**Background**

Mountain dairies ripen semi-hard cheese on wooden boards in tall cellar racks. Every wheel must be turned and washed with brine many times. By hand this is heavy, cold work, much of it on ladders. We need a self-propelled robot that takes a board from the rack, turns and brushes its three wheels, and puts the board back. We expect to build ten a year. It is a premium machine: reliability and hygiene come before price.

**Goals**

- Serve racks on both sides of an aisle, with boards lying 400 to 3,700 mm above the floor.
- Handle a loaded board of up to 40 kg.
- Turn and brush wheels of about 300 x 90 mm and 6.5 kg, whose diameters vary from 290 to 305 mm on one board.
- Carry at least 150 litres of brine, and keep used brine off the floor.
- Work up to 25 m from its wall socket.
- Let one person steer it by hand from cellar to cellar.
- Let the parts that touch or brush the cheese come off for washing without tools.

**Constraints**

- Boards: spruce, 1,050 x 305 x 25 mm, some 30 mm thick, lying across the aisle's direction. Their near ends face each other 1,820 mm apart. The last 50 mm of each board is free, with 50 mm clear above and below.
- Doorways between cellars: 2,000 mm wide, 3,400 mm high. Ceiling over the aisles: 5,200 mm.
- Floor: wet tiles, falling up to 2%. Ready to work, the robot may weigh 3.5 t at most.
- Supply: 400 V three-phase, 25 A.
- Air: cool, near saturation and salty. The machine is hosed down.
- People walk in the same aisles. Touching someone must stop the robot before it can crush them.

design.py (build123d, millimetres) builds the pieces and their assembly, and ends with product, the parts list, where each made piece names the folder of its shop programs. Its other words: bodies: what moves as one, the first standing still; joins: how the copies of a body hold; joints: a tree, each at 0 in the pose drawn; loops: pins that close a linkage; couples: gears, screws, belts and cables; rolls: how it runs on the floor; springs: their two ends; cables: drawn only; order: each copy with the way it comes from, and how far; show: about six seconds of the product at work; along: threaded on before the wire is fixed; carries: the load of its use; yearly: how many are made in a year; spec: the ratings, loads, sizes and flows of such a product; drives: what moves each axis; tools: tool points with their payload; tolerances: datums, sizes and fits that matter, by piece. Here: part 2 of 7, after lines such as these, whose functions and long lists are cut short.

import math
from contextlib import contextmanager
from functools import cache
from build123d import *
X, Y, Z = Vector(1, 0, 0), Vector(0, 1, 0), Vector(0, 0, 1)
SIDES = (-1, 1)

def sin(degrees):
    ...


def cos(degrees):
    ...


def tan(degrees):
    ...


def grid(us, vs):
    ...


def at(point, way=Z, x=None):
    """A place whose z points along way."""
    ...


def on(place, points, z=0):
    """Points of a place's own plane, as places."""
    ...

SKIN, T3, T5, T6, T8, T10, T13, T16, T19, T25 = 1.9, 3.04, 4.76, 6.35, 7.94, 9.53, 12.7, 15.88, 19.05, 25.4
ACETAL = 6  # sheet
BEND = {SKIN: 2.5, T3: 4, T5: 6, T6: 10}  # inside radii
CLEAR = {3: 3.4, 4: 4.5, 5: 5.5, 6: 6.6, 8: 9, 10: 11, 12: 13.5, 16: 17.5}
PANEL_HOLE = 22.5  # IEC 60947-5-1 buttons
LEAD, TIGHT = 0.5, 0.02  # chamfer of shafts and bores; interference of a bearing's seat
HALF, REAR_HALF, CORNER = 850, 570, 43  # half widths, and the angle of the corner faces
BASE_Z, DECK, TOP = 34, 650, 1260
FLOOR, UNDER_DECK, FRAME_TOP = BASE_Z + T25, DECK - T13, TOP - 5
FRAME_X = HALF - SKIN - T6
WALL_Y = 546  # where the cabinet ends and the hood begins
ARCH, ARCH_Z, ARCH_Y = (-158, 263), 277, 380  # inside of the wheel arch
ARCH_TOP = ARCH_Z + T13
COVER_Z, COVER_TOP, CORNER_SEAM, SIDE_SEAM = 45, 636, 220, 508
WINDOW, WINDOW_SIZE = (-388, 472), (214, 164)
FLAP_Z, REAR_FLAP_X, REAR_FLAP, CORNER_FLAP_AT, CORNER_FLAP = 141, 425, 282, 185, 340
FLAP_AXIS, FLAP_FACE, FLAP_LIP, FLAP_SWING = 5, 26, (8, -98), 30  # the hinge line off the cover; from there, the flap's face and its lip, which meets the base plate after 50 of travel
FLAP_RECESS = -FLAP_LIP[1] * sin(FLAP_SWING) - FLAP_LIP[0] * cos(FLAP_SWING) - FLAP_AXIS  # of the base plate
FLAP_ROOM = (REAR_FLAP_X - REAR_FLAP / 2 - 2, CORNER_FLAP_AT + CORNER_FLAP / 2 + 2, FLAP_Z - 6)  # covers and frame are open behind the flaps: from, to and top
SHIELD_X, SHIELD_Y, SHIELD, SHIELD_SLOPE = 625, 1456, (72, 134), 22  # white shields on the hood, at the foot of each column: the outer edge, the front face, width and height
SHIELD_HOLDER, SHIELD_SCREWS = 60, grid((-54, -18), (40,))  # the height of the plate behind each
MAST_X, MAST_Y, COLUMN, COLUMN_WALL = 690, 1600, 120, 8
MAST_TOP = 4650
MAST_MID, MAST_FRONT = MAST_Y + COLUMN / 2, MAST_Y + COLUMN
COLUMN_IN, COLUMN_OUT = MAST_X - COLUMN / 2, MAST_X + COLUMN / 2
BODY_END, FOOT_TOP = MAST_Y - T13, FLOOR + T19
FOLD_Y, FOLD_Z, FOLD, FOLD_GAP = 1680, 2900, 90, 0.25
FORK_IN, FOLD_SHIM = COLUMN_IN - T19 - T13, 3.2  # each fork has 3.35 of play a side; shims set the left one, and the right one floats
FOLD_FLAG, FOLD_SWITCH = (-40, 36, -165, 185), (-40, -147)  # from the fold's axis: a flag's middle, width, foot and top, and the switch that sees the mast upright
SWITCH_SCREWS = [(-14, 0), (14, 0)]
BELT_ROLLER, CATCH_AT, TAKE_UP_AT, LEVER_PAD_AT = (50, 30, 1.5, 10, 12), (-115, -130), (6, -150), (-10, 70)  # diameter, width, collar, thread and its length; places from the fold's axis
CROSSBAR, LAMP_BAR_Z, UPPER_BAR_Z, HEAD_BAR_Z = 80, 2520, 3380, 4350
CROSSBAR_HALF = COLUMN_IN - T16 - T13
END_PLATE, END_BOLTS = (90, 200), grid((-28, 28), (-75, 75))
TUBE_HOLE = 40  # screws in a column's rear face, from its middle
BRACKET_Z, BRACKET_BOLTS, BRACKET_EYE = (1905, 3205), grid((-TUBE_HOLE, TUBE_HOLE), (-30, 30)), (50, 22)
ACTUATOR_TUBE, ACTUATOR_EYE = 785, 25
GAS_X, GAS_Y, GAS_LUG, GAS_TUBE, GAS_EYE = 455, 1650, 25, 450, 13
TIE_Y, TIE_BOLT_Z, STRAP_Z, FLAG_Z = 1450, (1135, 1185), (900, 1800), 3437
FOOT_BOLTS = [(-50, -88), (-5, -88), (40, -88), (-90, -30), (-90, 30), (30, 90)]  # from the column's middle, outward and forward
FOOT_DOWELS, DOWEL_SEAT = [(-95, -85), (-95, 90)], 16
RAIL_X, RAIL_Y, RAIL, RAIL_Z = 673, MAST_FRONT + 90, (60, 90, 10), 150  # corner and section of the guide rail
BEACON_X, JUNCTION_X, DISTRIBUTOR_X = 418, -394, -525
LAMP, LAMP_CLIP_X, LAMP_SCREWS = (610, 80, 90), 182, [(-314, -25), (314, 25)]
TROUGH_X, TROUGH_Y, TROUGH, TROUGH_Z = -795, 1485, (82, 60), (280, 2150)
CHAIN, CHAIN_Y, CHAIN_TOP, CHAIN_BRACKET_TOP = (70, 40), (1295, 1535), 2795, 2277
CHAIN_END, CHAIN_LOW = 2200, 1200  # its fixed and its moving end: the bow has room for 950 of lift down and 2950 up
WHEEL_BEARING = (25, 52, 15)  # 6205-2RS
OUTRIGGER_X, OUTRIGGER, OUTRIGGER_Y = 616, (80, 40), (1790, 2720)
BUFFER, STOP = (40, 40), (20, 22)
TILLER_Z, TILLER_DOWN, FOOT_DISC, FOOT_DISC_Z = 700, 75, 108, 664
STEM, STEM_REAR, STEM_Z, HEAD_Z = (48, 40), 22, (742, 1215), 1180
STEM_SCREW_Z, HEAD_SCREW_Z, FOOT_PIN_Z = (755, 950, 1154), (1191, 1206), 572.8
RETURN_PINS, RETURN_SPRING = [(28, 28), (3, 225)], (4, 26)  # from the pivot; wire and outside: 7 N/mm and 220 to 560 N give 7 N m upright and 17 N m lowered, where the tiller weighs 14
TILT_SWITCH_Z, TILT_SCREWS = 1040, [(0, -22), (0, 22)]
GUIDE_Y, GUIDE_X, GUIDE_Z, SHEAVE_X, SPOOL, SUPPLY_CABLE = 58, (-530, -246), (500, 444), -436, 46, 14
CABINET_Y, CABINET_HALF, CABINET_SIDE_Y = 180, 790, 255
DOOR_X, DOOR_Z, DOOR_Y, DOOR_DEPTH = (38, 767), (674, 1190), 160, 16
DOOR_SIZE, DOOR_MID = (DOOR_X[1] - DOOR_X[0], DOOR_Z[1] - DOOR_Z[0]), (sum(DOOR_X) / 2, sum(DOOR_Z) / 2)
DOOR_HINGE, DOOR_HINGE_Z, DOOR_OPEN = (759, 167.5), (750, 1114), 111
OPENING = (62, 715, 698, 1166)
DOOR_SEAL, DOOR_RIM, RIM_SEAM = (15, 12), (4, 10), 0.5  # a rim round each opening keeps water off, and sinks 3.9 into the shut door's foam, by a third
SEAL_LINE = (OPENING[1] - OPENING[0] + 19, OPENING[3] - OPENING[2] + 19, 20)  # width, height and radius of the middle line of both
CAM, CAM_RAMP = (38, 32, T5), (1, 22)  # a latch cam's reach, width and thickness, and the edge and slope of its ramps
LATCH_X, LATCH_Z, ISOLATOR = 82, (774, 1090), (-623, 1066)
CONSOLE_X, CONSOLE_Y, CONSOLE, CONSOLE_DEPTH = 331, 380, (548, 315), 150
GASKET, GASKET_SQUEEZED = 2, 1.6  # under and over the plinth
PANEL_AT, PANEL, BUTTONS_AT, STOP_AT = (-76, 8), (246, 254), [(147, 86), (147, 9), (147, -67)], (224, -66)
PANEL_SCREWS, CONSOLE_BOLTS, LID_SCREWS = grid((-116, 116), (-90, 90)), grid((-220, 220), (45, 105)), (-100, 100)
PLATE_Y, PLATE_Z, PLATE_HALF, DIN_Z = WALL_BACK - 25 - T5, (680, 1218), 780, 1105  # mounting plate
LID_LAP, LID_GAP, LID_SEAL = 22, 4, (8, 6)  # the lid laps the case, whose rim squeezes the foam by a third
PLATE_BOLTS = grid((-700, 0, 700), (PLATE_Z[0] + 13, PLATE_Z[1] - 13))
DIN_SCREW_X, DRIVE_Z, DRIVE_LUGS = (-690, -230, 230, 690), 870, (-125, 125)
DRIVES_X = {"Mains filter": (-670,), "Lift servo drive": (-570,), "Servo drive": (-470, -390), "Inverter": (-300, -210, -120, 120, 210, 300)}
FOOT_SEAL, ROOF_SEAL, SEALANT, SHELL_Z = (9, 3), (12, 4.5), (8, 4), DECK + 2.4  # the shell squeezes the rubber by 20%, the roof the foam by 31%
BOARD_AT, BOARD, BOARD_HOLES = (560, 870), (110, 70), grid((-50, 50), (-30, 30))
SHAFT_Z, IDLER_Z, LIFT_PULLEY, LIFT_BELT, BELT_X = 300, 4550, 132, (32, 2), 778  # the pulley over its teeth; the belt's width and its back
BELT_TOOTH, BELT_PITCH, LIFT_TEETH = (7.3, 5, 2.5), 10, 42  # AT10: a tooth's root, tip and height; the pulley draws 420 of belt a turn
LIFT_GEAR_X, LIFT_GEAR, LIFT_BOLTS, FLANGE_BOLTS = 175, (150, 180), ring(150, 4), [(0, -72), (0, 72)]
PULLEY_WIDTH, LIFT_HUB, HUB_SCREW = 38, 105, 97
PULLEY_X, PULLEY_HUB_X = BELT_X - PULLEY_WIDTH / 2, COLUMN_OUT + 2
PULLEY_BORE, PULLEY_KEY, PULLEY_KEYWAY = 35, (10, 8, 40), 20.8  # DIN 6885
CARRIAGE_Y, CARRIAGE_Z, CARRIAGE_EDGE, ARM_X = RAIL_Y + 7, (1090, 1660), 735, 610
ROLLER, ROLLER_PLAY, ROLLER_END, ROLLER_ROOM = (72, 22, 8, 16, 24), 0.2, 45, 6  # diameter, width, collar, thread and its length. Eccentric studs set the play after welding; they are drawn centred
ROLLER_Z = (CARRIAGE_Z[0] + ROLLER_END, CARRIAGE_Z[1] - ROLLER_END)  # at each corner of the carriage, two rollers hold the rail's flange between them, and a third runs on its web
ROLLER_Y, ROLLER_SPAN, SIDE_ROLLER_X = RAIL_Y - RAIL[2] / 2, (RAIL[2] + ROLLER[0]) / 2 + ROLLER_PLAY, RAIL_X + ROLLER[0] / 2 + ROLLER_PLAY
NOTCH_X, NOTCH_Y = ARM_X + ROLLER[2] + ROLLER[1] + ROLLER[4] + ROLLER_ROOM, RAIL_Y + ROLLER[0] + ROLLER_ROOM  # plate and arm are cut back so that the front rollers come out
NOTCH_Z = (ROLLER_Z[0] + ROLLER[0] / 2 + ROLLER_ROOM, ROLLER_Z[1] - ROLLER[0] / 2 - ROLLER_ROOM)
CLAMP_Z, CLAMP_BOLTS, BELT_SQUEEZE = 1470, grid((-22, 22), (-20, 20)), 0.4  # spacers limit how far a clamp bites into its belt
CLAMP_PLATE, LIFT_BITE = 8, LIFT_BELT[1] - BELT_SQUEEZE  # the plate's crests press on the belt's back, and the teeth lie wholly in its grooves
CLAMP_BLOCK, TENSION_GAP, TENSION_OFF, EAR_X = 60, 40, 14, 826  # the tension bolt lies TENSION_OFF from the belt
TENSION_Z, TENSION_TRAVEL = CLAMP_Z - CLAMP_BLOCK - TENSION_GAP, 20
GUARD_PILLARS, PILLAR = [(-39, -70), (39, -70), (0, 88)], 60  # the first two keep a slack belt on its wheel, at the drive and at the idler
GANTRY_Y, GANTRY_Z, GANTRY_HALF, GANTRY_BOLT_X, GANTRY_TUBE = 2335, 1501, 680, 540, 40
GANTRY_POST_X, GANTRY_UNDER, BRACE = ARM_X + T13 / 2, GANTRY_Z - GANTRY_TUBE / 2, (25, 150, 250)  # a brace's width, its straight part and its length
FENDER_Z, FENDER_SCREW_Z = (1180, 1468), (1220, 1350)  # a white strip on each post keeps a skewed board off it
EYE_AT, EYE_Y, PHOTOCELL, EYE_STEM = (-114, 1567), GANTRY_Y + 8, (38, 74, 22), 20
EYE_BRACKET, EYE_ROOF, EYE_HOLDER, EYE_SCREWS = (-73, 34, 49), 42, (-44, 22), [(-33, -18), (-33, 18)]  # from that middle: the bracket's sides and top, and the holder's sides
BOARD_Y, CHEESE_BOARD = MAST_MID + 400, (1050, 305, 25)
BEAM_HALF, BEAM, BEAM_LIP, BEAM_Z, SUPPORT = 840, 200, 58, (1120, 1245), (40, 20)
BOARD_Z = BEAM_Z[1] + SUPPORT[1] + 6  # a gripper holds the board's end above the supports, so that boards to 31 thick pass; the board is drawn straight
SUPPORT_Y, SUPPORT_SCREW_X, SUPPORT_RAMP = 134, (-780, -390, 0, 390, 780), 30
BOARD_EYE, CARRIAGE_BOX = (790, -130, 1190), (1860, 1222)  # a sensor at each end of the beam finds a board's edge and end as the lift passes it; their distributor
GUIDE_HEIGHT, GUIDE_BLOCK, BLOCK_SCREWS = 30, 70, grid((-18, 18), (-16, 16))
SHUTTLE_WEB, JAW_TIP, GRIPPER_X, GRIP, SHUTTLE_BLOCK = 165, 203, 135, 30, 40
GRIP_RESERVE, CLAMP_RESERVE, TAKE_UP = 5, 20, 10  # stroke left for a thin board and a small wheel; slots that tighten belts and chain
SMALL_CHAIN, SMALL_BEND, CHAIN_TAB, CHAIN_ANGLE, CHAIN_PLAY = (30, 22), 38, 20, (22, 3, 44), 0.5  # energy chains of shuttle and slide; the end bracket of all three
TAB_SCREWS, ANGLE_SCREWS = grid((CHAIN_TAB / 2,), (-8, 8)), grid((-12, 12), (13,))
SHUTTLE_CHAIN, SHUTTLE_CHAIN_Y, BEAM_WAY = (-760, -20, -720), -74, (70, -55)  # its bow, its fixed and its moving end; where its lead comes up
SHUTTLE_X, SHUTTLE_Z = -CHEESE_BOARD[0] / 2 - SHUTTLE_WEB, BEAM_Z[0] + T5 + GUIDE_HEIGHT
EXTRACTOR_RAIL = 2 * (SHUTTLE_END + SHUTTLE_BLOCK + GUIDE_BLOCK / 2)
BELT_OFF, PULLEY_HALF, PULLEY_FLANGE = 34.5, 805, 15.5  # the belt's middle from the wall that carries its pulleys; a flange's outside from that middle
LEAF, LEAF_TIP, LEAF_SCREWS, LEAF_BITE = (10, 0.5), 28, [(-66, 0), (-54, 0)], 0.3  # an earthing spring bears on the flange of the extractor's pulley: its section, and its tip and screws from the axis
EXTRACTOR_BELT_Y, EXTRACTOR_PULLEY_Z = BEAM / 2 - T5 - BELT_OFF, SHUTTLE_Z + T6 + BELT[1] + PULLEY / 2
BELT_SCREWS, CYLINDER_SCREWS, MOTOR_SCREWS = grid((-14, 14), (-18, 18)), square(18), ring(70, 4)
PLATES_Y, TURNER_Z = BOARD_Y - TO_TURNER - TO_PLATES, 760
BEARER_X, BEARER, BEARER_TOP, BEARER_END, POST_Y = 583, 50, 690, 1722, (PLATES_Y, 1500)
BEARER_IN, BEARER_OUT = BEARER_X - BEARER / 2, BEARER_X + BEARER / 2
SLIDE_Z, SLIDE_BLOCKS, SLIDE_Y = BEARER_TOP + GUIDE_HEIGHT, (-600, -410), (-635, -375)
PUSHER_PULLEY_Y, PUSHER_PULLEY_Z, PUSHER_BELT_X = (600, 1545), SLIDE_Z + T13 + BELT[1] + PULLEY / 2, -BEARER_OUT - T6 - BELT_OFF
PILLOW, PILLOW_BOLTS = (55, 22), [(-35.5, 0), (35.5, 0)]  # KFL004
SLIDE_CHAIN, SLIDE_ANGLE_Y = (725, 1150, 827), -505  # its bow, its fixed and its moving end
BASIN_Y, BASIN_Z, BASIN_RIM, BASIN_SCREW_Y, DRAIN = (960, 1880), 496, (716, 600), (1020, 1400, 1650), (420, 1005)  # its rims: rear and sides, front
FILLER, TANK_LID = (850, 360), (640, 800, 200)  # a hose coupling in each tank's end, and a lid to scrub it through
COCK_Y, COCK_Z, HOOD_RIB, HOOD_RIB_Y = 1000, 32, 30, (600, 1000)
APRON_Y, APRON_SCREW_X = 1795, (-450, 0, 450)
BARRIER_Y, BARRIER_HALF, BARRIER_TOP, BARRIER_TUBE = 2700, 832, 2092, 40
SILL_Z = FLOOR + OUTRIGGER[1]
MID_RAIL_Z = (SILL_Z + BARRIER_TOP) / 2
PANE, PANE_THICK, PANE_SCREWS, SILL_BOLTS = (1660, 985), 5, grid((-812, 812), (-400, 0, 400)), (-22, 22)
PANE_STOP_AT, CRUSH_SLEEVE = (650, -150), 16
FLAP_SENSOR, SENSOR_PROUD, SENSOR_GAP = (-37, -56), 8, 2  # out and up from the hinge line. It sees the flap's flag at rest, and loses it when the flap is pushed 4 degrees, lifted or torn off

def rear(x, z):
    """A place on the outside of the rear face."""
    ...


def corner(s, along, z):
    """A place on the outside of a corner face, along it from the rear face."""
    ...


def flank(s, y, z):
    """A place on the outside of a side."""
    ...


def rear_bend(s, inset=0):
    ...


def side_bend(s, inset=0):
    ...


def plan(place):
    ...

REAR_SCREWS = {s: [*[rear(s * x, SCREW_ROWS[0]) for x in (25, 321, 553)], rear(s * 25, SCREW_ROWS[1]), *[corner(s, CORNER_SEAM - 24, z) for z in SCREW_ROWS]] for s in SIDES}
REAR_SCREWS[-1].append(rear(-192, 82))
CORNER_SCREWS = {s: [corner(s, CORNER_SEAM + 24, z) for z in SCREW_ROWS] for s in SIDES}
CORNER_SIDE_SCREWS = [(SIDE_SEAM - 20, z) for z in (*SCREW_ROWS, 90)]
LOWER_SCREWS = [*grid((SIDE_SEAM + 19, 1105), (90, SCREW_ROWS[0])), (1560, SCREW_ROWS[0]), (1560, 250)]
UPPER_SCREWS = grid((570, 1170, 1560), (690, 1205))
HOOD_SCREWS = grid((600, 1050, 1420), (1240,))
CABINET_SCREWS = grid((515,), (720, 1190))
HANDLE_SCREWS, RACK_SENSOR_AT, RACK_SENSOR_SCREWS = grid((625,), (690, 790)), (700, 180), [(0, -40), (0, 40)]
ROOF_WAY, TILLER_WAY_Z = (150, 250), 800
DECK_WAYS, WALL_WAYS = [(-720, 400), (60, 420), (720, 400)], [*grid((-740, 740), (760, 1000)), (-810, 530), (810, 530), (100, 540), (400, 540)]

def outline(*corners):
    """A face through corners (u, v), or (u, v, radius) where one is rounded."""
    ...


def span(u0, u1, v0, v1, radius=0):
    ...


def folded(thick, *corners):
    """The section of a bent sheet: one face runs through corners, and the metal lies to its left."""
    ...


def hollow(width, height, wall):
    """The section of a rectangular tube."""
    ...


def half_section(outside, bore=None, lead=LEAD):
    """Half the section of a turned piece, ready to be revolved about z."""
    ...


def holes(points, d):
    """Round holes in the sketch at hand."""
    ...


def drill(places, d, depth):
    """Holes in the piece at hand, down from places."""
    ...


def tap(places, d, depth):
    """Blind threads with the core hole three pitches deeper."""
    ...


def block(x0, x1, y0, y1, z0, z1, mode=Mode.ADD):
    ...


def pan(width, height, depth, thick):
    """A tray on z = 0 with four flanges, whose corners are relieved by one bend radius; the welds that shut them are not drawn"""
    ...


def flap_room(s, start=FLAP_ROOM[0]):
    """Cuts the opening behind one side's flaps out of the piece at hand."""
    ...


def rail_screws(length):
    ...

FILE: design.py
def make_tiller_lug():
    def under_stem(along):
        return -STEM_REAR * cos(TILLER_DOWN) - along * sin(TILLER_DOWN), -STEM_REAR * sin(TILLER_DOWN) + along * cos(TILLER_DOWN)

    (y, z), low, horn = RETURN_PINS[0], FOOT_DISC_Z - TILLER_Z, under_stem(54)  # the horn stops the lowered stem
    with BuildPart() as p:
        with BuildSketch(Plane.YZ):
            add(outline((horn[0], low), (15, low), (15, -12), (y + 11, z - 8, 10), (y + 11, z + 11, 10), (y - 8, z + 11, 10), (0, 15, 6), (-15, 15, 10), (-15, -12), under_stem(36), horn))
            holes([(0, 0)], 10.3)
            holes([(y, z)], 7.98)
        extrude(amount=T13)
    return p.part


def make_tiller_stem():
    half, front, toe = STEM[0] / 2, STEM[1] - STEM_REAR, FOOT_DISC_Z - TILLER_Z
    flat, notch = T3 + BEND[T3] + 1 - STEM_REAR, STEM_Z[0] - TILLER_Z
    with BuildPart() as p:
        extrude(Plane.XY.offset(toe) * folded(T3, (-half, front), (-half, -STEM_REAR), (half, -STEM_REAR), (half, front)), amount=STEM_Z[1] - FOOT_DISC_Z)
        with BuildSketch(Plane.YZ):  # leaves two cheeks, whose toes stop the stem upright
            add(outline((-30, toe), (4, toe), (flat, -12), (flat, notch), (-30, notch)))
            Circle(10.3 / 2)
        extrude(amount=half, both=True, mode=Mode.SUBTRACT)
        drill([at((0, -STEM_REAR, z - TILLER_Z), -Y) for z in STEM_SCREW_Z + HEAD_SCREW_Z], CLEAR[5], T3)
        drill([at((half, *RETURN_PINS[1]), X)], 8.2, STEM[0])
    return p.part


def make_stem_strip():
    with BuildPart() as p:  # takes the stem's screws and the lead's ties
        with BuildSketch(Plane.XZ):
            add(span(-10, 10, STEM_Z[0] + 3 - TILLER_Z, STEM_Z[1] - TILLER_Z, 2))
            holes([(0, z - TILLER_Z) for z in STEM_SCREW_Z + HEAD_SCREW_Z], 5)
            holes([(u, TILT_SWITCH_Z + v - TILLER_Z) for u, v in TILT_SCREWS], 3)
        extrude(amount=-T6)
    return p.part


# ======== Cable guide
GUIDE_ROD = GUIDE_X[1] - GUIDE_X[0]


def make_guide_rod():
    with BuildPart() as p:
        revolve(half_section([(16, 0, GUIDE_ROD)]), Axis.Z)
        tap([at((0, 0, 0), -Z), Pos(0, 0, GUIDE_ROD)], 8, 18)
    return p.part


def make_guide_spool():
    with BuildPart() as p:
        revolve(half_section([(46, -SPOOL / 2, -18), (23, -18, 18), (46, 18, SPOOL / 2)], [(16.3, -SPOOL / 2, SPOOL / 2)]), Axis.Z)
    return p.part


def make_guide_sheave():
    with BuildPart() as p:
        revolve(Plane.XZ * outline((8.15, -16), (43, -16), (43, -12), (30, -5), (30, 5), (43, 12), (43, 16), (8.15, 16)), Axis.Z)
    return p.part


# ======== Covers and bumpers
def rear_cover(s):
    corners = [(s * 0.5, 0), rear_bend(s), plan(corner(s, CORNER_SEAM - 0.5, 0))]
    with BuildPart() as p:
        extrude(Plane.XY.offset(COVER_Z) * folded(SKIN, *corners[::s]), amount=COVER_TOP - COVER_Z)
        with BuildSketch(Plane.XZ):
            add(span(ARCH[0] - T13 - 2, ARCH[1] + T13 + 2, 0, ARCH_TOP + 3))
            if s < 0:
                add(span(-215, -150, 127, 163, 17))
                with Locations(WINDOW):
                    RectangleRounded(WINDOW_SIZE[0] + 4, WINDOW_SIZE[1] + 4, 20)
        extrude(amount=-SKIN, mode=Mode.SUBTRACT)
        drill(REAR_SCREWS[s], CLEAR[6], SKIN)
        flap_room(s, ARCH[1] if s > 0 else FLAP_ROOM[0])
    return p.part


def make_left_rear_cover():
    return rear_cover(-1)


def make_right_rear_cover():
    return rear_cover(1)


def make_right_corner_cover():
    with BuildPart() as p:
        extrude(Plane.XY.offset(COVER_Z) * folded(SKIN, plan(corner(1, CORNER_SEAM + 0.5, 0)), side_bend(1), (HALF, SIDE_SEAM - 0.5)), amount=COVER_TOP - COVER_Z)
        drill(CORNER_SCREWS[1] + [flank(1, *h) for h in CORNER_SIDE_SCREWS], CLEAR[6], SKIN)
        flap_room(1)
    return p.part


def make_left_corner_cover():
    return mirror(make_right_corner_cover(), Plane.YZ)


def make_lower_side_cover():
    with BuildPart() as p:
        with BuildSketch(Plane.YZ):
            add(span(SIDE_SEAM + 0.5, BODY_END, COVER_Z, DECK - 1, 3))
            holes(LOWER_SCREWS, CLEAR[6])
            holes([(COCK_Y, FLOOR + COCK_Z + 18), (FILLER[0], FLOOR + FILLER[1])], 80)  # for a hose and a hand at the tank's cock and filler
            holes([(RACK_SENSOR_AT[0] + u, RACK_SENSOR_AT[1] + v) for u, v in RACK_SENSOR_SCREWS], CLEAR[6])
            holes([RACK_SENSOR_AT], 16)
        extrude(amount=SKIN)
    return p.part


HOOD_EDGE = TOP - 34


def make_upper_side_cover():
    with BuildPart() as p:
        with BuildSketch(Plane.YZ):
            add(span(WALL_Y + 1, BODY_END, DECK + 1, HOOD_EDGE - 1, 3))
            holes(UPPER_SCREWS, CLEAR[6])
            holes(HANDLE_SCREWS, CLEAR[6])
        extrude(amount=SKIN)
    return p.part


def make_hood():
    with BuildPart() as p:
        extrude(Plane.XZ.offset(-WALL_Y - 1) * folded(SKIN, (HALF, HOOD_EDGE), (HALF, TOP), (-HALF, TOP), (-HALF, HOOD_EDGE)), amount=WALL_Y + 1 - TIE_Y - 30)
        drill([flank(s, *h) for s in SIDES for h in HOOD_SCREWS], CLEAR[6], SKIN)
    return p.part


def make_hood_rib():
    with BuildPart() as p:
        extrude(Plane.YZ * hollow(HOOD_RIB, HOOD_RIB, 2), amount=FRAME_X - 7, both=True)
    return p.part


def make_mast_shield():
    """About the foot of its outer edge."""
    width, height = SHIELD
    with BuildPart() as p:
        with BuildSketch(Plane.XZ):
            add(outline((-width, 0), (0, 0), (0, height, 2), (-width, height - width * tan(SHIELD_SLOPE), 25)))
            holes(SHIELD_SCREWS, CLEAR[5])
        extrude(amount=ACETAL / 2, both=True)
    return p.part


def make_shield_holder():
    with BuildPart() as p:
        with BuildSketch(Plane.XZ):
            add(outline((2 - SHIELD[0], 0), (-2, 0), (-2, SHIELD_HOLDER, 8), (2 - SHIELD[0], SHIELD_HOLDER, 8)))
            holes(SHIELD_SCREWS, 5)
        extrude(amount=T6 / 2, both=True)
    return p.part


def make_apron():
    with BuildPart() as p:  # shuts the lift drive off from the carriage
        extrude(Plane.YZ * folded(SKIN, (0, BASIN_Z - FLOOR), (0, 0), (30, 0)), amount=BEARER_IN - 5, both=True)
        drill([Pos(x, 18, SKIN) for x in APRON_SCREW_X], CLEAR[6], SKIN)
    return p.part


def make_window_edging():
    with BuildPart() as p:
        with BuildSketch():
            RectangleRounded(WINDOW_SIZE[0] + 18, WINDOW_SIZE[1] + 18, 27)
            RectangleRounded(*WINDOW_SIZE, 18, mode=Mode.SUBTRACT)
        extrude(amount=3)
    return p.part


def flap(length):
    """A bumper flap about its hinge line; y is up and z outward."""
    with BuildPart() as p:
        extrude(Plane.ZY * folded(SKIN, FLAP_LIP, (FLAP_FACE, FLAP_LIP[1]), (FLAP_FACE, -32), (3, -9)), amount=length / 2, both=True)
    return p.part


def make_rear_flap():
    return flap(REAR_FLAP)


def make_corner_flap():
    return flap(CORNER_FLAP)


def make_flap_flag():
    """An arm that passes over the sensor, with a tab before its face"""
    (u, v), root = FLAP_SENSOR, FLAP_FACE - SKIN
    with BuildPart() as p:
        with BuildSketch(Plane.ZY):
            add(outline((root, -35), (u - 10, -35, 5), (u - 10, v - 7, 3), (u + 6, v - 7, 2), (u + 6, -45, 2), (root - 12, -45, 4), (root, -57)))
        extrude(amount=T3 / 2, both=True)
    return p.part


def make_bumper_sensor_bracket():
    (u, v), foot, edge = FLAP_SENSOR, FLOOR - FLAP_Z, -FLAP_AXIS - FLAP_RECESS - 2
    with BuildPart() as p:
        with BuildSketch(Plane.ZY):
            add(outline((edge, foot), (edge - 50, foot), (u - 16, v + 13, 8), (u + 13, v + 13, 8), (u + 13, v - 13, 8), (edge, v - 17, 3)))
            holes([FLAP_SENSOR], 12)
        extrude(amount=T6 / 2, both=True)
    return p.part


# ======== Cabinet and console
def cabinet_plan():
    right = [(CABINET_HALF, CABINET_Y), (HALF, CABINET_SIDE_Y), (HALF, WALL_Y)]
    return [(-x, y) for x, y in right[::-1]] + right


def hinge_screws():
    return [at((s * (DOOR_HINGE[0] - 20), CABINET_Y + SKIN, z + v), Y) for s in SIDES for z in DOOR_HINGE_Z for v in (-12, 12)]


def make_cabinet_shell():
    with BuildPart() as p:
        extrude(Plane.XY.offset(SHELL_Z) * folded(SKIN, *cabinet_plan()), amount=TOP - SKIN - SHELL_Z)
        with BuildSketch(Plane.XZ.offset(-CABINET_Y)):
            add(span(*OPENING, 10))
            add(span(-OPENING[1], -OPENING[0], *OPENING[2:], 10))
            with Locations((0, TILLER_WAY_Z)):
                Circle(6)
        extrude(amount=-SKIN, mode=Mode.SUBTRACT)
        drill(hinge_screws(), CLEAR[5], SKIN)
        drill([flank(s, *h) for s in SIDES for h in CABINET_SCREWS], CLEAR[6], SKIN)
    return p.part


def seal_band(across):
    width, height, radius = SEAL_LINE
    with BuildSketch() as band:
        RectangleRounded(width + across, height + across, radius + across / 2)
        RectangleRounded(width - across, height - across, radius - across / 2, mode=Mode.SUBTRACT)
    return band.sketch


def make_door_rim():
    """Flat bar on edge, bent to a frame whose seam lies at the bottom"""
    with BuildPart() as p:
        extrude(seal_band(DOOR_RIM[0]), amount=DOOR_RIM[1])
        block(-RIM_SEAM / 2, RIM_SEAM / 2, -SEAL_LINE[1], 0, 0, DOOR_RIM[1], Mode.SUBTRACT)
    return p.part


def make_cabinet_roof():
    with BuildPart() as p:
        with BuildSketch():
            add(outline(*[(x, y, 0 if y == WALL_Y else BEND[SKIN] + SKIN) for x, y in cabinet_plan()]))
            holes([(CONSOLE_X + u, CONSOLE_Y + v) for u, v in CONSOLE_BOLTS], CLEAR[6])
            holes([(CONSOLE_X, CONSOLE_Y + CONSOLE_DEPTH / 2)], 40)
        extrude(amount=SKIN)
    return p.part


def door(s):
    """A door about its middle, with its face on z = 0; y is down."""
    with BuildPart() as p:
        add(pan(*DOOR_SIZE, DOOR_DEPTH, SKIN))
        openings = [(s * (LATCH_X - DOOR_MID[0]), DOOR_MID[1] - z) for z in LATCH_Z] + [(ISOLATOR[0] + DOOR_MID[0], DOOR_MID[1] - ISOLATOR[1])] * (s < 0)
        drill(on(Pos(0, 0, SKIN), openings), PANEL_HOLE, SKIN)
    return p.part


def make_left_door():
    return door(-1)


def make_right_door():
    return door(1)


def make_latch_cam():
    """Either edge is a ramp that rides onto the shell and draws the door in"""
    (reach, width, thick), (edge, slope) = CAM, CAM_RAMP
    with BuildPart() as p:
        with BuildSketch():
            add(span(-12, reach, -width / 2, width / 2, 6))
            Rectangle(8.2, 8.2, mode=Mode.SUBTRACT)
        extrude(amount=thick)
        for s in SIDES:
            extrude(Plane.YZ * outline((s * width / 2, edge), (s * width / 2, thick), (s * (width / 2 - (thick - edge) / tan(slope)), thick)), amount=reach, both=True, mode=Mode.SUBTRACT)
    return p.part


def make_mounting_plate():
    low, high = PLATE_Z
    devices = [(x, DRIVE_Z + v) for xs in DRIVES_X.values() for x in xs for v in DRIVE_LUGS] + [(x, DIN_Z) for x in DIN_SCREW_X]
    with BuildPart() as p:
        with BuildSketch(Plane.XZ.offset(-PLATE_Y)):
            add(span(-PLATE_HALF, PLATE_HALF, low, high, 5))
            holes(PLATE_BOLTS, CLEAR[6])
            holes(devices, 5)
            holes([(BOARD_AT[0] + u, BOARD_AT[1] + v) for u, v in BOARD_HOLES], 3)
            holes([(x, z) for x, z in WALL_WAYS if z > low], 50)
        extrude(amount=-T5)
    return p.part


def make_signal_board():
    with BuildPart() as p:  # fuses and shows the 24 V feeds of beacon, horn and sensors
        with BuildSketch():
            Rectangle(*BOARD)
            holes(BOARD_HOLES, 3.2)
        extrude(amount=1.6)
    return p.part


def make_console_case():
    """Its face on z = 0; y is down."""
    width, height = CONSOLE
    with BuildPart() as p:
        add(pan(width, height, CONSOLE_DEPTH, SKIN))
        with BuildSketch():
            with Locations((PANEL_AT[0], -PANEL_AT[1])):
                RectangleRounded(PANEL[0] - 28, PANEL[1] - 20, 3)
            with Locations(*[(u, -v) for u, v in [*BUTTONS_AT, STOP_AT]]):
                Circle(PANEL_HOLE / 2)
            with Locations(*[(PANEL_AT[0] + u, -PANEL_AT[1] + v) for u, v in PANEL_SCREWS]):
                Circle(CLEAR[4] / 2)
        extrude(amount=SKIN, mode=Mode.SUBTRACT)
        drill([at((u, height / 2, v), Y) for u, v in CONSOLE_BOLTS], CLEAR[6], SKIN)
        drill([at((0, height / 2, CONSOLE_DEPTH / 2), Y)], 40, SKIN)
        drill([at((s * width / 2, v, CONSOLE_DEPTH - 10), X * s) for s in SIDES for v in LID_SCREWS], 5.4, SKIN)
    return p.part


def make_console_lid():
    """Its back on z = 0."""
    width, height = CONSOLE[0] + 2 * SKIN, CONSOLE[1] + 2 * SKIN + 1
    with BuildPart() as p:
        add(pan(width, height, LID_LAP + 2, SKIN))
        drill([at((s * width / 2, v, SKIN + LID_GAP + 10), X * s) for s in SIDES for v in LID_SCREWS], CLEAR[4], SKIN)
    return p.part


def plinth(thick):
    with BuildPart() as p:
        with BuildSketch():
            add(span(-CONSOLE[0] / 2 + 6, CONSOLE[0] / 2 - 6, 8, CONSOLE_DEPTH - LID_LAP, 8))
            holes(CONSOLE_BOLTS, CLEAR[6])
            add(span(-180, 180, 35, CONSOLE_DEPTH - 45, 15), mode=Mode.SUBTRACT)
        extrude(amount=thick)
    return p.part


def make_console_plinth():
    return plinth(T13)


def make_plinth_gasket():
    return plinth(GASKET)


def barrier_tube(length, wall=3):
    with BuildPart() as p:
        extrude(hollow(BARRIER_TUBE, BARRIER_TUBE, wall), amount=length / 2, both=True)
    return p.part


PANE_Z = (MID_RAIL_Z - PANE[1] / 2 - 2, MID_RAIL_Z + PANE[1] / 2 + 2)


def make_barrier_sill():
    with BuildPart() as p:
        add(barrier_tube(2 * BARRIER_HALF))
        drill([at((0, BARRIER_TUBE / 2, s * OUTRIGGER_X + u), Y) for s in SIDES for u in SILL_BOLTS], CRUSH_SLEEVE, BARRIER_TUBE)
    return p.part


def make_crush_sleeve():
    with BuildPart() as p:  # keeps a bolt from denting its tube
        with BuildSketch():
            Circle(CRUSH_SLEEVE / 2)
            Circle(CLEAR[10] / 2, mode=Mode.SUBTRACT)
        extrude(amount=BARRIER_TUBE / 2, both=True)
    return p.part


def make_barrier_post():
    with BuildPart() as p:
        add(barrier_tube(BARRIER_TOP - SILL_Z - 2 * BARRIER_TUBE, 5))
        drill([at((0, BARRIER_TUBE / 2, z + v - MID_RAIL_Z), Y) for z in PANE_Z for u, v in PANE_SCREWS if u > 0], 5, 6)
    return p.part


def make_barrier_top():
    return barrier_tube(2 * BARRIER_HALF)


def make_barrier_rail():
    with BuildPart() as p:
        add(barrier_tube(2 * (BARRIER_HALF - BARRIER_TUBE)))
        drill([at((0, -BARRIER_TUBE / 2, 0), -Y)], 6, 4)  # vent
    return p.part


def pane(stop_button):
    with BuildPart() as p:
        with BuildSketch():
            RectangleRounded(*PANE, 10)
            holes(PANE_SCREWS, 7)
            if stop_button:
                holes([PANE_STOP_AT], PANEL_HOLE)
        extrude(amount=PANE_THICK)
    return p.part


def make_lower_pane():
    return pane(False)


def make_upper_pane():
    return pane(True)


# ======== Mast: each column is two tubes welded side by side, mitred at the fold
def column_tube(hand, upper):
    """hand: -1 for the left tube of a column, 1 for the right one."""
    way = 1 if upper else -1
    mitre = [(COLUMN / 2 + 1, FOLD_Z + way * (FOLD_GAP - 1)), (-COLUMN / 2 - 1, FOLD_Z + way * (FOLD_GAP + COLUMN + 1))]
    low, high = (FOLD_Z, MAST_TOP) if upper else (FOOT_TOP, FOLD_Z)
    screw_z = [BRACKET_Z[upper] + v for u, v in BRACKET_BOLTS if u > 0] + ([FLAG_Z] if upper else list(STRAP_Z))
    x = hand * (TUBE_HOLE - COLUMN / 4)
    with BuildPart() as p:
        extrude(Plane.XY.offset(low) * hollow(COLUMN / 2, COLUMN, COLUMN_WALL), amount=high - low)
        extrude(Plane.YZ * outline(*mitre, (-COLUMN / 2 - 1, FOLD_Z - way * 5), (COLUMN / 2 + 1, FOLD_Z - way * 5)), amount=COLUMN, both=True, mode=Mode.SUBTRACT)
        drill([at((x, -COLUMN / 2, z), -Y) for z in screw_z], 8, COLUMN_WALL + 5)
        if upper:
            drill([at((COLUMN / 4, 0, IDLER_Z), X)], 25, COLUMN / 2)
            drill([at((hand * COLUMN / 4, u, IDLER_Z - v), X * hand) for u, v in GUARD_PILLARS], 6, COLUMN_WALL + 1)
        else:
            drill([at((x, -COLUMN / 2, z), -Y) for z in TIE_BOLT_Z], 8, COLUMN_WALL + 5)
            drill([at((hand * COLUMN / 4, u, SHAFT_Z + v), X * hand) for u, v in GUARD_PILLARS], 6, COLUMN_WALL + 1)
            drill([at((COLUMN / 4, 0, SHAFT_Z), X)], 44, COLUMN / 2)
    return p.part


def make_lower_left_tube():
    return column_tube(-1, False)


def make_lower_right_tube():
    return column_tube(1, False)


def make_upper_left_tube():
    return column_tube(-1, True)


def make_upper_right_tube():
    return column_tube(1, True)


def guide_rail(length):
    width, depth, wall = RAIL
    with BuildPart() as p:  # bright-drawn angle
        extrude(outline((0, 0), (-width, 0), (-width, -wall), (-wall, -wall), (-wall, -depth), (0, -depth)), amount=length / 2, both=True)
    return p.part


def make_lower_rail():
    return guide_rail(FOLD_Z - FOLD_GAP - RAIL_Z)


def make_upper_rail():
    return guide_rail(MAST_TOP - FOLD_Z - FOLD_GAP)


def make_mast_foot():
    with BuildPart() as p:
        with BuildSketch():
            add(span(-115, COLUMN / 2, -112, 115, 8))
            holes(FOOT_BOLTS, CLEAR[16])
            holes(FOOT_DOWELS, 12.03)
        extrude(amount=T19 / 2, both=True)
    return p.part


BUFFER_AT = (15, CARRIAGE_Y + T13 / 2 - MAST_MID)


def make_column_cap():
    with BuildPart() as p:
        with BuildSketch():
            add(span(-COLUMN / 2, COLUMN / 2, -COLUMN / 2, BUFFER_AT[1] + 26, 12))
            holes([BUFFER_AT], 8)
        extrude(amount=T13 / 2, both=True)
    return p.part


def make_crossbar_pad():
    with BuildPart() as p:
        with BuildSketch():
            RectangleRounded(*END_PLATE, 6)
            holes(END_BOLTS, 10)
        extrude(amount=T16)
    return p.part


def make_crossbar_end():
    with BuildPart() as p:
        with BuildSketch():
            RectangleRounded(*END_PLATE, 6)
            holes(END_BOLTS, CLEAR[10])
            holes([(0, 0)], 13)  # vent
        extrude(amount=T13)
    return p.part


def make_crossbar():
    with BuildPart() as p:
        extrude(Plane.YZ * hollow(CROSSBAR, CROSSBAR, 5), amount=CROSSBAR_HALF, both=True)
    return p.part


BOX_SCREWS, DISTRIBUTOR_SCREWS = [(-62, 0), (62, 0)], [(-30, 0), (30, 0)]


def make_lamp_crossbar():
    with BuildPart() as p:
        add(make_crossbar())
        drill([at((s * BEACON_X, 0, -CROSSBAR / 2), -Z) for s in SIDES], 10, 6)
        drill(on(at((0, 0, -CROSSBAR / 2), -Z, X), LAMP_SCREWS), 5, 6)
        drill(on(at((JUNCTION_X, -CROSSBAR / 2, -5), -Y, X), BOX_SCREWS) + on(Pos(DISTRIBUTOR_X, 0, CROSSBAR / 2), DISTRIBUTOR_SCREWS), 5, 6)
    return p.part


def make_bearing_pad():
    with BuildPart() as p:
        with BuildSketch():
            RectangleRounded(END_PLATE[0], 190, 6)
            holes([(0, 0)], 46)
            holes(FLANGE_BOLTS, 12)
        extrude(amount=T16)
    return p.part


def cheek(way, bore, nose, heel):
    """A cheek about the fold's axis; way: 1 reaches up, -1 down; nose, heel: the rounded corners of its free end."""
    back, front = MAST_MID - END_PLATE[0] / 2 - FOLD_Y, MAST_MID + END_PLATE[0] / 2 - FOLD_Y
    with BuildPart() as p:
        with BuildSketch(Plane.YZ):
            add(outline((back, way * 185, 5), (front, way * 185, 5), nose, heel, (back, way * 100, 20)))
            Circle(bore / 2, mode=Mode.SUBTRACT)
        extrude(amount=T13)
    return p.part


def make_lower_cheek():
    with BuildPart() as p:
        add(cheek(-1, 25, (26, 26, 25), (-19, 26, 25)))  # the upper column's mitre swings clear of its end
        drill(on(at((T13, *FOLD_SWITCH), X, Y), SWITCH_SCREWS), 3, T13)
    return p.part


def make_upper_cheek():
    return cheek(1, 20, (25, -35, 20), (-35, -35, 28))  # folded, the lift belt passes over its nose


def make_cheek_spacer():
    with BuildPart() as p:
        with BuildSketch(Plane.YZ):
            RectangleRounded(END_PLATE[0], 88, 5)
        extrude(amount=T19)
    return p.part


def make_fold_flag():
    middle, width, foot, top = FOLD_FLAG
    with BuildPart() as p:
        with BuildSketch(Plane.YZ):
            add(span(middle - width / 2, middle + width / 2, foot, top, 4))
            holes([FOLD_SWITCH], 10)
        extrude(amount=T10)
    return p.part


def make_belt_catch():
    """About its roller; it lies on the column's side, under the cheek"""
    back, front, cheek_ = MAST_Y + 13 - FOLD_Y - CATCH_AT[0], MAST_MID - FOLD_Y - CATCH_AT[0], -188 - CATCH_AT[1]
    with BuildPart() as p:
        with BuildSketch(Plane.YZ):
            add(outline((-18, 18, 15), (-18, -25, 20), (back, cheek_ - 70, 10), (front, cheek_ - 70, 5), (front, cheek_, 5), (back, cheek_, 3), (18, 18, 15)))
            holes([(0, 0)], BELT_ROLLER[3])
        extrude(amount=T10)
    return p.part


def make_take_up_lever():
    """About the fold's axis"""
    (u, v), (pad_u, pad_v) = TAKE_UP_AT, LEVER_PAD_AT
    with BuildPart() as p:
        with BuildSketch(Plane.YZ):
            add(outline((u - 18, v - 18, 15), (u + 18, v - 18, 15), (32, 0, 40), (pad_u + 32, pad_v + 36, 8), (pad_u - 32, pad_v + 36, 8), (pad_u - 32, 0, 40)))
            holes([TAKE_UP_AT], BELT_ROLLER[3])
            holes([(0, 0)], 34)  # for the fold pin's washer and bolt
        extrude(amount=T13)
    return p.part


def make_lever_pad():
    with BuildPart() as p:
        with BuildSketch(Plane.YZ):
            RectangleRounded(50, 60, 5)
        extrude(amount=T16)
    return p.part


def make_fold_bush():
    with BuildPart() as p:
        revolve(half_section([(25.04, -T13 + 0.2, 0), (36, 0, 3)], [(20.05, -T13 + 0.2, 3)]), Axis.Z)
    return p.part


FORK, FOLD_PIN = 2 * (MAST_X - FORK_IN), 185  # the pin has room for a fork that is welded a little wide


def make_fold_pin():
    with BuildPart() as p:
        revolve(half_section([(30, -6, 0), (19.97, 0, FOLD_PIN)]), Axis.Z)
        tap([Pos(0, 0, FOLD_PIN)], 10, 22)
    return p.part


def make_fold_sleeve():
    with BuildPart() as p:
        revolve(half_section([(48, -59.5, 59.5)], [(20.5, -59.5, 59.5)]), Axis.Z)
    return p.part


def make_actuator_plate():
    with BuildPart() as p:
        with BuildSketch():
            RectangleRounded(112, 90, 5)
            holes(BRACKET_BOLTS, CLEAR[8])
        extrude(amount=T13)
    return p.part


def lug(reach, radius, foot, bore, thick):
    """An eye on a foot that lies reach below it."""
    with BuildPart() as p:
        with BuildSketch():
            add(outline((-foot / 2, -reach), (foot / 2, -reach), (radius, radius, radius - 1), (-radius, radius, radius - 1)))
            Circle(bore / 2, mode=Mode.SUBTRACT)
        extrude(amount=thick / 2, both=True)
    return p.part


def make_actuator_lug():
    return lug(BRACKET_EYE[0] - T13, 18, 42, 12, T13)


def make_gas_spring_lug():
    return lug(GAS_LUG, 12, 34, 8, T6)


ACTUATOR_FORK, GAS_FORK = ACTUATOR_EYE + 1 + 2 * T13, GAS_EYE + 1 + 2 * T6

def clevis_pin(d, grip, groove, width):
    """With a groove for a DIN 6799 clip."""
    with BuildPart() as p:
        revolve(half_section([(d + 6, -4, 0), (d - 0.05, 0, grip + 0.3), (groove, grip + 0.3, grip + 0.3 + width), (d - 0.05, grip + 0.3 + width, grip + 5)], lead=0.3), Axis.Z)
    return p.part


def make_actuator_pin():
    return clevis_pin(12, ACTUATOR_FORK, 9, 1.15)


def make_gas_spring_pin():
    return clevis_pin(8, GAS_FORK, 6, 0.75)


def make_return_pin():
    return clevis_pin(8, STEM[0], 6, 0.75)


def make_chain_trough():
    half, depth = TROUGH[0] / 2, TROUGH[1]
    with BuildPart() as p:
        extrude(Plane.XY.offset(TROUGH_Z[0]) * folded(T3, (-half, depth), (-half, 0), (half, 0), (half, depth)), amount=TROUGH_Z[1] - TROUGH_Z[0])
    return p.part


TROUGH_SIDE = TROUGH_X + TROUGH[0] / 2 + MAST_X  # from the left column's middle


def column_strap(corners, height):
    """A strip that starts across a column's rear face."""
    with BuildPart() as p:
        extrude(folded(T3, (COLUMN / 2, 0), (TROUGH_SIDE, 0), *corners), amount=height / 2, both=True)
        drill([at((s * TUBE_HOLE, -T3, 0), -Y) for s in SIDES], CLEAR[8], T3)
    return p.part


def make_trough_strap():
    return column_strap([(TROUGH_SIDE, TROUGH_Y + 10 - MAST_Y)], 50)


def make_chain_flag():
    reach = CHAIN_Y[0] - 8 - MAST_Y  # keeps the rising chain from leaning out
    return column_strap([(TROUGH_SIDE, reach), (TROUGH_SIDE - 84, reach)], 48)


CHAIN_SCREWS = grid((-18, 18), (CHAIN_END + 15,))


def make_chain_bracket():
    face, shelf = CHAIN_Y[0] - T6, TROUGH_Z[1] - 45
    with BuildPart() as p:
        extrude(Plane.YZ * folded(T6, (face, CHAIN_BRACKET_TOP), (face, shelf), (TROUGH_Y - T6, shelf), (TROUGH_Y - T6, shelf - 60)), amount=CHAIN[0] / 2 - 2, both=True)
        drill([at((u, face, z), -Y) for u, z in CHAIN_SCREWS], 6, T6)
    return p.part


# ======== Lift drive
LIFT_SHAFT, SHAFT_END = (39.95, PULLEY_BORE - 0.02), PULLEY_X + PULLEY_WIDTH - 0.5


def lift_keyways(end):
    """DIN 6885: width, floor, from and to."""
    return (12, 15, LIFT_HUB - 62, LIFT_HUB + 75), (PULLEY_KEY[0], 12.5, end - PULLEY_KEY[2] - 2.5, end - 2.5)


def lift_shaft(s):
    """A half shaft, from the middle of the gear unit outward along z."""
    shoulder, end = PULLEY_HUB_X - s * LIFT_GEAR_X, SHAFT_END - s * LIFT_GEAR_X
    with BuildPart() as p:
        revolve(half_section([(LIFT_SHAFT[0], 1, shoulder), (LIFT_SHAFT[1], shoulder, end)]), Axis.Z)
        for width, floor, z0, z1 in lift_keyways(end):
            with BuildSketch(Plane.YZ.offset(floor)):
                with Locations((0, (z0 + z1) / 2)):
                    SlotOverall(z1 - z0, width, rotation=90)
            extrude(amount=10, mode=Mode.SUBTRACT)
        tap([Pos(0, 0, end)], 12, 25)
    return p.part


def make_left_lift_shaft():
    return lift_shaft(-1)


def make_right_lift_shaft():
    return lift_shaft(1)


IDLER_SEAT = BELT_X - WHEEL_BEARING[2]  # where the idler's bearings begin


def make_lift_idler():
    half, flange, seat = PULLEY_WIDTH / 2, LIFT_PULLEY + 16, WHEEL_BEARING[2]
    with BuildPart() as p:
        revolve(half_section([(flange, -half, 2.5 - half), (LIFT_PULLEY, 2.5 - half, half - 2.5), (flange, half - 2.5, half)], [(46, -half, -seat), (WHEEL_BEARING[1] - TIGHT, -seat, half)]), Axis.Z)
    return p.part


IDLER_AXLE = BELT_X + WHEEL_BEARING[2] - 0.5 - COLUMN_IN


def make_idler_axle():
    with BuildPart() as p:
        revolve(half_section([(35, -6, 0), (24.98, 0, IDLER_AXLE)]), Axis.Z)
        tap([Pos(0, 0, IDLER_AXLE)], 10, 22)
    return p.part


def make_idler_spacer():
    with BuildPart() as p:
        revolve(half_section([(32, 0, IDLER_SEAT - COLUMN_OUT)], [(25.2, 0, IDLER_SEAT - COLUMN_OUT)]), Axis.Z)
    return p.part


def make_pulley_guard():
    with BuildPart() as p:  # covers the belt's nip, and is cut back for the load wheel
        with BuildSketch(Plane.YZ):
            add(outline((-52, -80, 5), (74, -80, 20), (74, 170, 20), (-74, 170, 20), (-74, -50, 10)))
            holes(GUARD_PILLARS, CLEAR[6])
        extrude(amount=SKIN)
    return p.part


ROLLER_HOLE = ROLLER[3] + 0.03  # reamed


def make_carriage_plate():
    (low, high), ear = CARRIAGE_Z, TENSION_Z - 42
    with BuildPart() as p:
        with BuildSketch(Plane.XZ):
            outer = [(CARRIAGE_EDGE, low, 20), (CARRIAGE_EDGE, NOTCH_Z[0], 20), (700, NOTCH_Z[0] + 35, 20), (700, ear, 20), (EAR_X, ear, 4), (EAR_X, CLAMP_Z + 45, 4), (CARRIAGE_EDGE, CLAMP_Z + 75, 20), (CARRIAGE_EDGE, high, 10)]
            add(outline((NOTCH_X, low, 5), *outer, (NOTCH_X, high, 5), (NOTCH_X, NOTCH_Z[1], 5), (ARM_X, NOTCH_Z[1]), (ARM_X, NOTCH_Z[0]), (NOTCH_X, NOTCH_Z[0], 5)))
            holes(grid((SIDE_ROLLER_X,), ROLLER_Z), ROLLER_HOLE)
            holes([(BELT_X + u, CLAMP_Z + v) for u, v in CLAMP_BOLTS], CLEAR[6])
            with Locations((BELT_X, TENSION_Z + TENSION_TRAVEL / 2)):
                SlotCenterToCenter(TENSION_TRAVEL, CLEAR[10], rotation=90, mode=Mode.SUBTRACT)
                with Locations(*[(u, 0) for u, v in CLAMP_BOLTS if v > 0]):  # for the heads of the tension block's screws
                    SlotCenterToCenter(TENSION_TRAVEL + 2 * CLAMP_BOLTS[-1][1], 13, rotation=90, mode=Mode.SUBTRACT)
        extrude(amount=T13 / 2, both=True)
    return p.part


def make_carriage_arm():
    low, back, wall, lip = CARRIAGE_Z[0], CARRIAGE_Y + T13, BOARD_Y - BEAM / 2, BOARD_Y - BEAM / 2 - BEAM_LIP - 8
    with BuildPart() as p:
        with BuildSketch(Plane.YZ):
            add(outline((back, NOTCH_Z[0]), (NOTCH_Y, NOTCH_Z[0], 10), (NOTCH_Y, low, 5), (GANTRY_Y + 20, low, 10), (GANTRY_Y + 20, BEAM_Z[0]), (wall, BEAM_Z[0], 8), (wall, BEAM_Z[1] - 20, 5), (lip, BEAM_Z[1] - 20, 8), (lip, 1320, 30), (NOTCH_Y, NOTCH_Z[1], 5), (back, NOTCH_Z[1])))
            holes([(CARRIAGE_BOX[0], CARRIAGE_BOX[1] + u) for u, _ in DISTRIBUTOR_SCREWS], 5)
        extrude(amount=T13)
    return p.part


def make_roller_plate():
    """About the middle between its two rollers; its tail is welded on the arm."""
    back, front, root = -ROLLER_SPAN - 28, NOTCH_Y - 8 - ROLLER_Y, CARRIAGE_Y - ROLLER_Y
    with BuildPart() as p:
        with BuildSketch(Plane.YZ):
            add(outline((back, ROLLER_END, 30), (back, -30, 25), (root - 10, -125, 10), (front, -125, 10), (front, ROLLER_END, 30)))
            holes([(s * ROLLER_SPAN, 0) for s in SIDES], ROLLER_HOLE)
        extrude(amount=T13 / 2, both=True)
    return p.part


BELT_BACK = MAST_MID + LIFT_PULLEY / 2  # the inner face of the lift belt's front strand


BLOCK_THICK = CARRIAGE_Y - BELT_BACK - LIFT_BELT[1]
TENSION_SEAT = at((0, -CLAMP_BLOCK / 2, BLOCK_THICK - TENSION_OFF), -Y)


def clamp_block():
    with BuildPart() as p:
        with BuildSketch():
            Rectangle(CLAMP_BLOCK, CLAMP_BLOCK)
            holes(CLAMP_BOLTS, CLEAR[6])
        extrude(amount=BLOCK_THICK)
    return p.part


def make_lift_clamp_block():
    """Holds the end of the belt that the carriage hangs on."""
    with BuildPart() as p:
        add(clamp_block())
        tap([TENSION_SEAT], 10, 30)
    return p.part


def make_tension_block():
    """Holds the belt's other end. A bolt draws it up along the carriage plate, and a second one then clamps it there."""
    with BuildPart() as p:
        add(clamp_block())
        drill([TENSION_SEAT], CLEAR[10], CLAMP_BLOCK)
        tap([at((0, 0, 0), -Z)], 10, 18)
    return p.part


def make_lift_clamp_plate():
    root, tip, depth = BELT_TOOTH
    with BuildPart() as p:
        with BuildSketch():
            RectangleRounded(58, CLAMP_BLOCK, 1)
            holes(CLAMP_BOLTS, 6)
        extrude(amount=CLAMP_PLATE)
        with BuildSketch(Plane.YZ):
            with GridLocations(BELT_PITCH, 0, CLAMP_BLOCK // BELT_PITCH, 1):
                add(outline((-root / 2, 0), (root / 2, 0), (tip / 2, depth), (-tip / 2, depth)))
        extrude(amount=CLAMP_BLOCK, both=True, mode=Mode.SUBTRACT)
    return p.part


LIFT_ANGLE = at((0, CHAIN_Y[1] + CHAIN_PLAY, CHAIN_LOW + CHAIN_ANGLE[2] / 2), X, -Z)


def make_chain_arm():
    tip, root = CHAIN_Y[1] + CHAIN_PLAY, CARRIAGE_Y + T13
    with BuildPart() as p:
        with BuildSketch(Plane.YZ):
            add(outline((tip, CHAIN_LOW, 4), (root, CHAIN_LOW, 20), (root, CLAMP_Z + 40, 4), (root - 60, CLAMP_Z + 40, 10), (root - 60, CHAIN_LOW + 120, 30), (tip, CHAIN_LOW + 120, 4)))
            holes(grid((1640, 1750), (CHAIN_LOW + 45, CHAIN_LOW + 106)), 10)  # cable ties
        extrude(amount=-T6)
        drill(on(LIFT_ANGLE, ANGLE_SCREWS), 5, T6)
    return p.part


def make_gantry_post():
    with BuildPart() as p:
        extrude(Plane.XY.offset(BEAM_Z[0]) * hollow(GANTRY_TUBE, GANTRY_TUBE, 5), amount=GANTRY_UNDER - BEAM_Z[0])
        drill([at((0, -GANTRY_TUBE / 2, z), -Y) for z in FENDER_SCREW_Z], 5, 6)
    return p.part


def make_post_fender():
    with BuildPart() as p:
        with BuildSketch(Plane.XZ):
            add(span(-GANTRY_TUBE / 2, GANTRY_TUBE / 2, *FENDER_Z, 3))
            holes(grid((0,), FENDER_SCREW_Z), CLEAR[5])
        extrude(amount=ACETAL)
    return p.part


def make_gantry_brace():
    """From the bar's end down to the post's side."""
    (width, straight, length), post = BRACE, GANTRY_POST_X + GANTRY_TUBE / 2
    with BuildPart() as p:
        with BuildSketch(Plane.XZ):
            add(outline((GANTRY_HALF, 0), (GANTRY_HALF - width, 0), (GANTRY_HALF - width, 5 - straight, 20), (post, 60 - length), (post, -length), (GANTRY_HALF, -straight, 40)))
        extrude(amount=T6 / 2, both=True)
    return p.part


def make_gantry_bar():
    with BuildPart() as p:
        add(barrier_tube(2 * GANTRY_HALF))
        drill([at((-BARRIER_TUBE / 2, 0, s * GANTRY_BOLT_X), -X) for s in SIDES], CRUSH_SLEEVE, BARRIER_TUBE)
    return p.part


def make_photocell_bracket():
    """About the photocell's middle; its roof keeps drips off the lenses."""
    (left, right, top), foot = EYE_BRACKET, GANTRY_Z + GANTRY_TUBE / 2 - EYE_AT[1]
    with BuildPart() as p:
        extrude(Plane.YZ.offset(left) * folded(T5, (T5, foot), (T5, top), (-EYE_ROOF, top)), amount=right - left)
        drill([rear(0, 0)], 14, T5)
        drill([rear(*h) for h in EYE_SCREWS], 5, T5)
    return p.part


def make_photocell_holder():
    with BuildPart() as p:
        with BuildSketch():
            add(span(*EYE_HOLDER, -PHOTOCELL[1] / 2, PHOTOCELL[1] / 2, 3))
            holes([(0, 0)], 12)
            holes(EYE_SCREWS, CLEAR[5])
        extrude(amount=T5)
    return p.part


def make_board_sensor_bracket():
    _, y, z = BOARD_EYE
    wall, lip = -BEAM / 2 - y, BEAM_Z[1] - T5 - z
    with BuildPart() as p:  # in the corner under the beam's lip
        with BuildSketch(Plane.YZ):
            add(outline((-22, -22, 10), (wall, -22), (wall, lip - 8), (wall - 8, lip), (-22, lip)))
            holes([(0, 0)], 12)
        extrude(amount=T6)
    return p.part


def extractor_wall(x):
    """A place on the inside of the beam's front wall, at the pulleys' height."""
    return at((x, BEAM / 2 - T5, EXTRACTOR_PULLEY_Z), -Y, X)


def make_extractor_beam():
    (low, high), half, floor = BEAM_Z, BEAM / 2, Pos(0, 0, BEAM_Z[0] + T5)
    lip = half + BEAM_LIP
    with BuildPart() as p:
        extrude(Plane.YZ * folded(T5, (-lip, high - T5), (-half, high - T5), (-half, low), (half, low), (half, high - T5), (lip, high - T5)), amount=BEAM_HALF, both=True)
        drill(on(floor, rail_screws(EXTRACTOR_RAIL)), 5, T5)
        drill(on(floor, [(s * (EXTRACTOR_RAIL + STOP[0]) / 2, 0) for s in SIDES]), 6, T5)
        drill(on(floor, [BEAM_WAY, (-560, -42)]), 30, T5)  # cables and drip water
        drill(on(floor * Pos(SHUTTLE_CHAIN[1], SHUTTLE_CHAIN_Y), TAB_SCREWS), 5, T5)
        drill(on(Pos(0, 0, high), grid(SUPPORT_SCREW_X, (-SUPPORT_Y, SUPPORT_Y))), 5, T5)
        drill([extractor_wall(PULLEY_HALF)], 50.3, T5)
        drill(on(extractor_wall(PULLEY_HALF), MOTOR_SCREWS), CLEAR[6], T5)
        drill(on(extractor_wall(PULLEY_HALF), LEAF_SCREWS), 4, T5)
        with BuildSketch(Plane(extractor_wall(-PULLEY_HALF - TAKE_UP / 2))):
            SlotCenterToCenter(TAKE_UP, CLEAR[10])
        extrude(amount=-T5, mode=Mode.SUBTRACT)
    return p.part


SUPPORT_SINK = 2  # of the screws' heads
SUPPORT_CONE = 2.24 * 5 + 2 * SUPPORT_SINK  # ISO 10642


def make_board_support():
    (width, height), flat = SUPPORT, BEAM_HALF - SUPPORT[1] / tan(SUPPORT_RAMP)
    with BuildPart() as p:  # its ends are ramps, which lift a sagging board
        extrude(Plane.XZ * outline((-BEAM_HALF, -height), (BEAM_HALF, -height), (flat, 0), (-flat, 0)), amount=width / 2, both=True)
        with Locations(*[(x, 0, 0) for x in SUPPORT_SCREW_X]):
            CounterSinkHole(CLEAR[5] / 2, SUPPORT_CONE / 2, counter_sink_angle=90)
    return p.part


SHUTTLE_BACK, SHUTTLE_WAY = -55, BEAM_Z[0] + T5 + SMALL_CHAIN[1] / 2 + 2 * SMALL_BEND - SHUTTLE_Z  # its web, and the grippers' lead
SHUTTLE_ENTRY = at((0, SHUTTLE_BACK, SHUTTLE_WAY), -Y)
SHUTTLE_ANGLE = at((SHUTTLE_CHAIN[2] - CHAIN_ANGLE[2] / 2 - SHUTTLE_X, SHUTTLE_BACK, SHUTTLE_WAY + SMALL_CHAIN[1] / 2 + CHAIN_PLAY), -Y, X)


def make_shuttle():
    """A C whose upper flange is the fixed jaw of both grippers, and whose web pushes the board home."""
    top, back, front = BOARD_Z + CHEESE_BOARD[2] + T6 - SHUTTLE_Z, SHUTTLE_BACK, 32
    tab = [(25, front), (25, EXTRACTOR_BELT_Y + 27, 4), (-25, EXTRACTOR_BELT_Y + 27, 4), (-25, front)]
    blocks = [(s * SHUTTLE_BLOCK + u, v) for s in SIDES for u, v in BLOCK_SCREWS]
    with BuildPart() as p:
        extrude(Plane.YZ * folded(T6, (front, top), (back, top), (back, 0), (front, 0)), amount=SHUTTLE_WEB, both=True)
        extrude(Plane.XY.offset(top - T6) * span(-JAW_TIP, JAW_TIP, -front, front, 4), amount=T6)
        extrude(outline(*tab), amount=T6)
        drill(on(Pos(0, 0, T6), blocks + [(s * GRIPPER_X + u, v) for s in SIDES for u, v in CYLINDER_SCREWS]), CLEAR[5], T6)
        drill(on(Pos(0, EXTRACTOR_BELT_Y, T6), BELT_SCREWS), 5, T6)
        drill(on(Pos(0, 0, top), blocks), 10, T6)  # for the driver
        drill([SHUTTLE_ENTRY], 20, T6)
        drill(on(SHUTTLE_ANGLE, ANGLE_SCREWS), 5, T6)
    return p.part


def make_gripper_jaw():
    with BuildPart() as p:
        with BuildSketch():
            add(span(-18, JAW_TIP - GRIPPER_X, -28, 28, 6))
            holes([(0, 0)], CLEAR[8])
        extrude(amount=-T6)
    return p.part


def make_belt_clamp():
    with BuildPart() as p:  # drawn without its teeth
        with BuildSketch():
            RectangleRounded(48, 52, 4)
            holes(BELT_SCREWS, CLEAR[5])
        extrude(amount=T6)
    return p.part


# ======== Pusher slide and turner, about the cradle's axis
SLIDE_ANGLE = at((BEARER_OUT + 1, SLIDE_ANGLE_Y, 0), -Z, -Y)


def make_slide_plate():
    half, (back, front), tab = BEARER_OUT - 2, SLIDE_Y, SLIDE_BLOCKS[0]
    with BuildPart() as p:
        with BuildSketch():
            add(outline((-half, back, 5), (half, back, 5), (half, front, 5), (-half, front, 5), (-half, tab + 25), (PUSHER_BELT_X - 28, tab + 25, 5), (PUSHER_BELT_X - 28, tab - 25, 5), (-half, tab - 25)))
            add(span(-480, 60, back + 60, front - 60, 30), mode=Mode.SUBTRACT)
            holes([(s * BEARER_X + v, y + u) for s in SIDES for y in SLIDE_BLOCKS for u, v in BLOCK_SCREWS], CLEAR[5])
            holes([(PUSHER_BELT_X + v, tab + u) for u, v in BELT_SCREWS], 5)
            holes([plan(hole) for hole in on(SLIDE_ANGLE, ANGLE_SCREWS)], 5)
        extrude(amount=T13)
    return p.part


def make_slide_arm():
    seat = SLIDE_Z + T13 - TURNER_Z
    with BuildPart() as p:
        with BuildSketch(Plane.YZ):
            add(outline((SLIDE_Y[0] + 5, seat), (SLIDE_Y[1] + 20, seat), (SLIDE_Y[1] + 60, -35, 20), (65, -35, 20), (65, 35, 20), (SLIDE_Y[1], 45), (-425, 45, 20), (-470, 0, 20), (SLIDE_Y[0] + 5, 0, 10)))
            holes(PILLOW_BOLTS, CLEAR[8])
            holes([(0, 0)], 26)
        extrude(amount=T13)
    return p.part
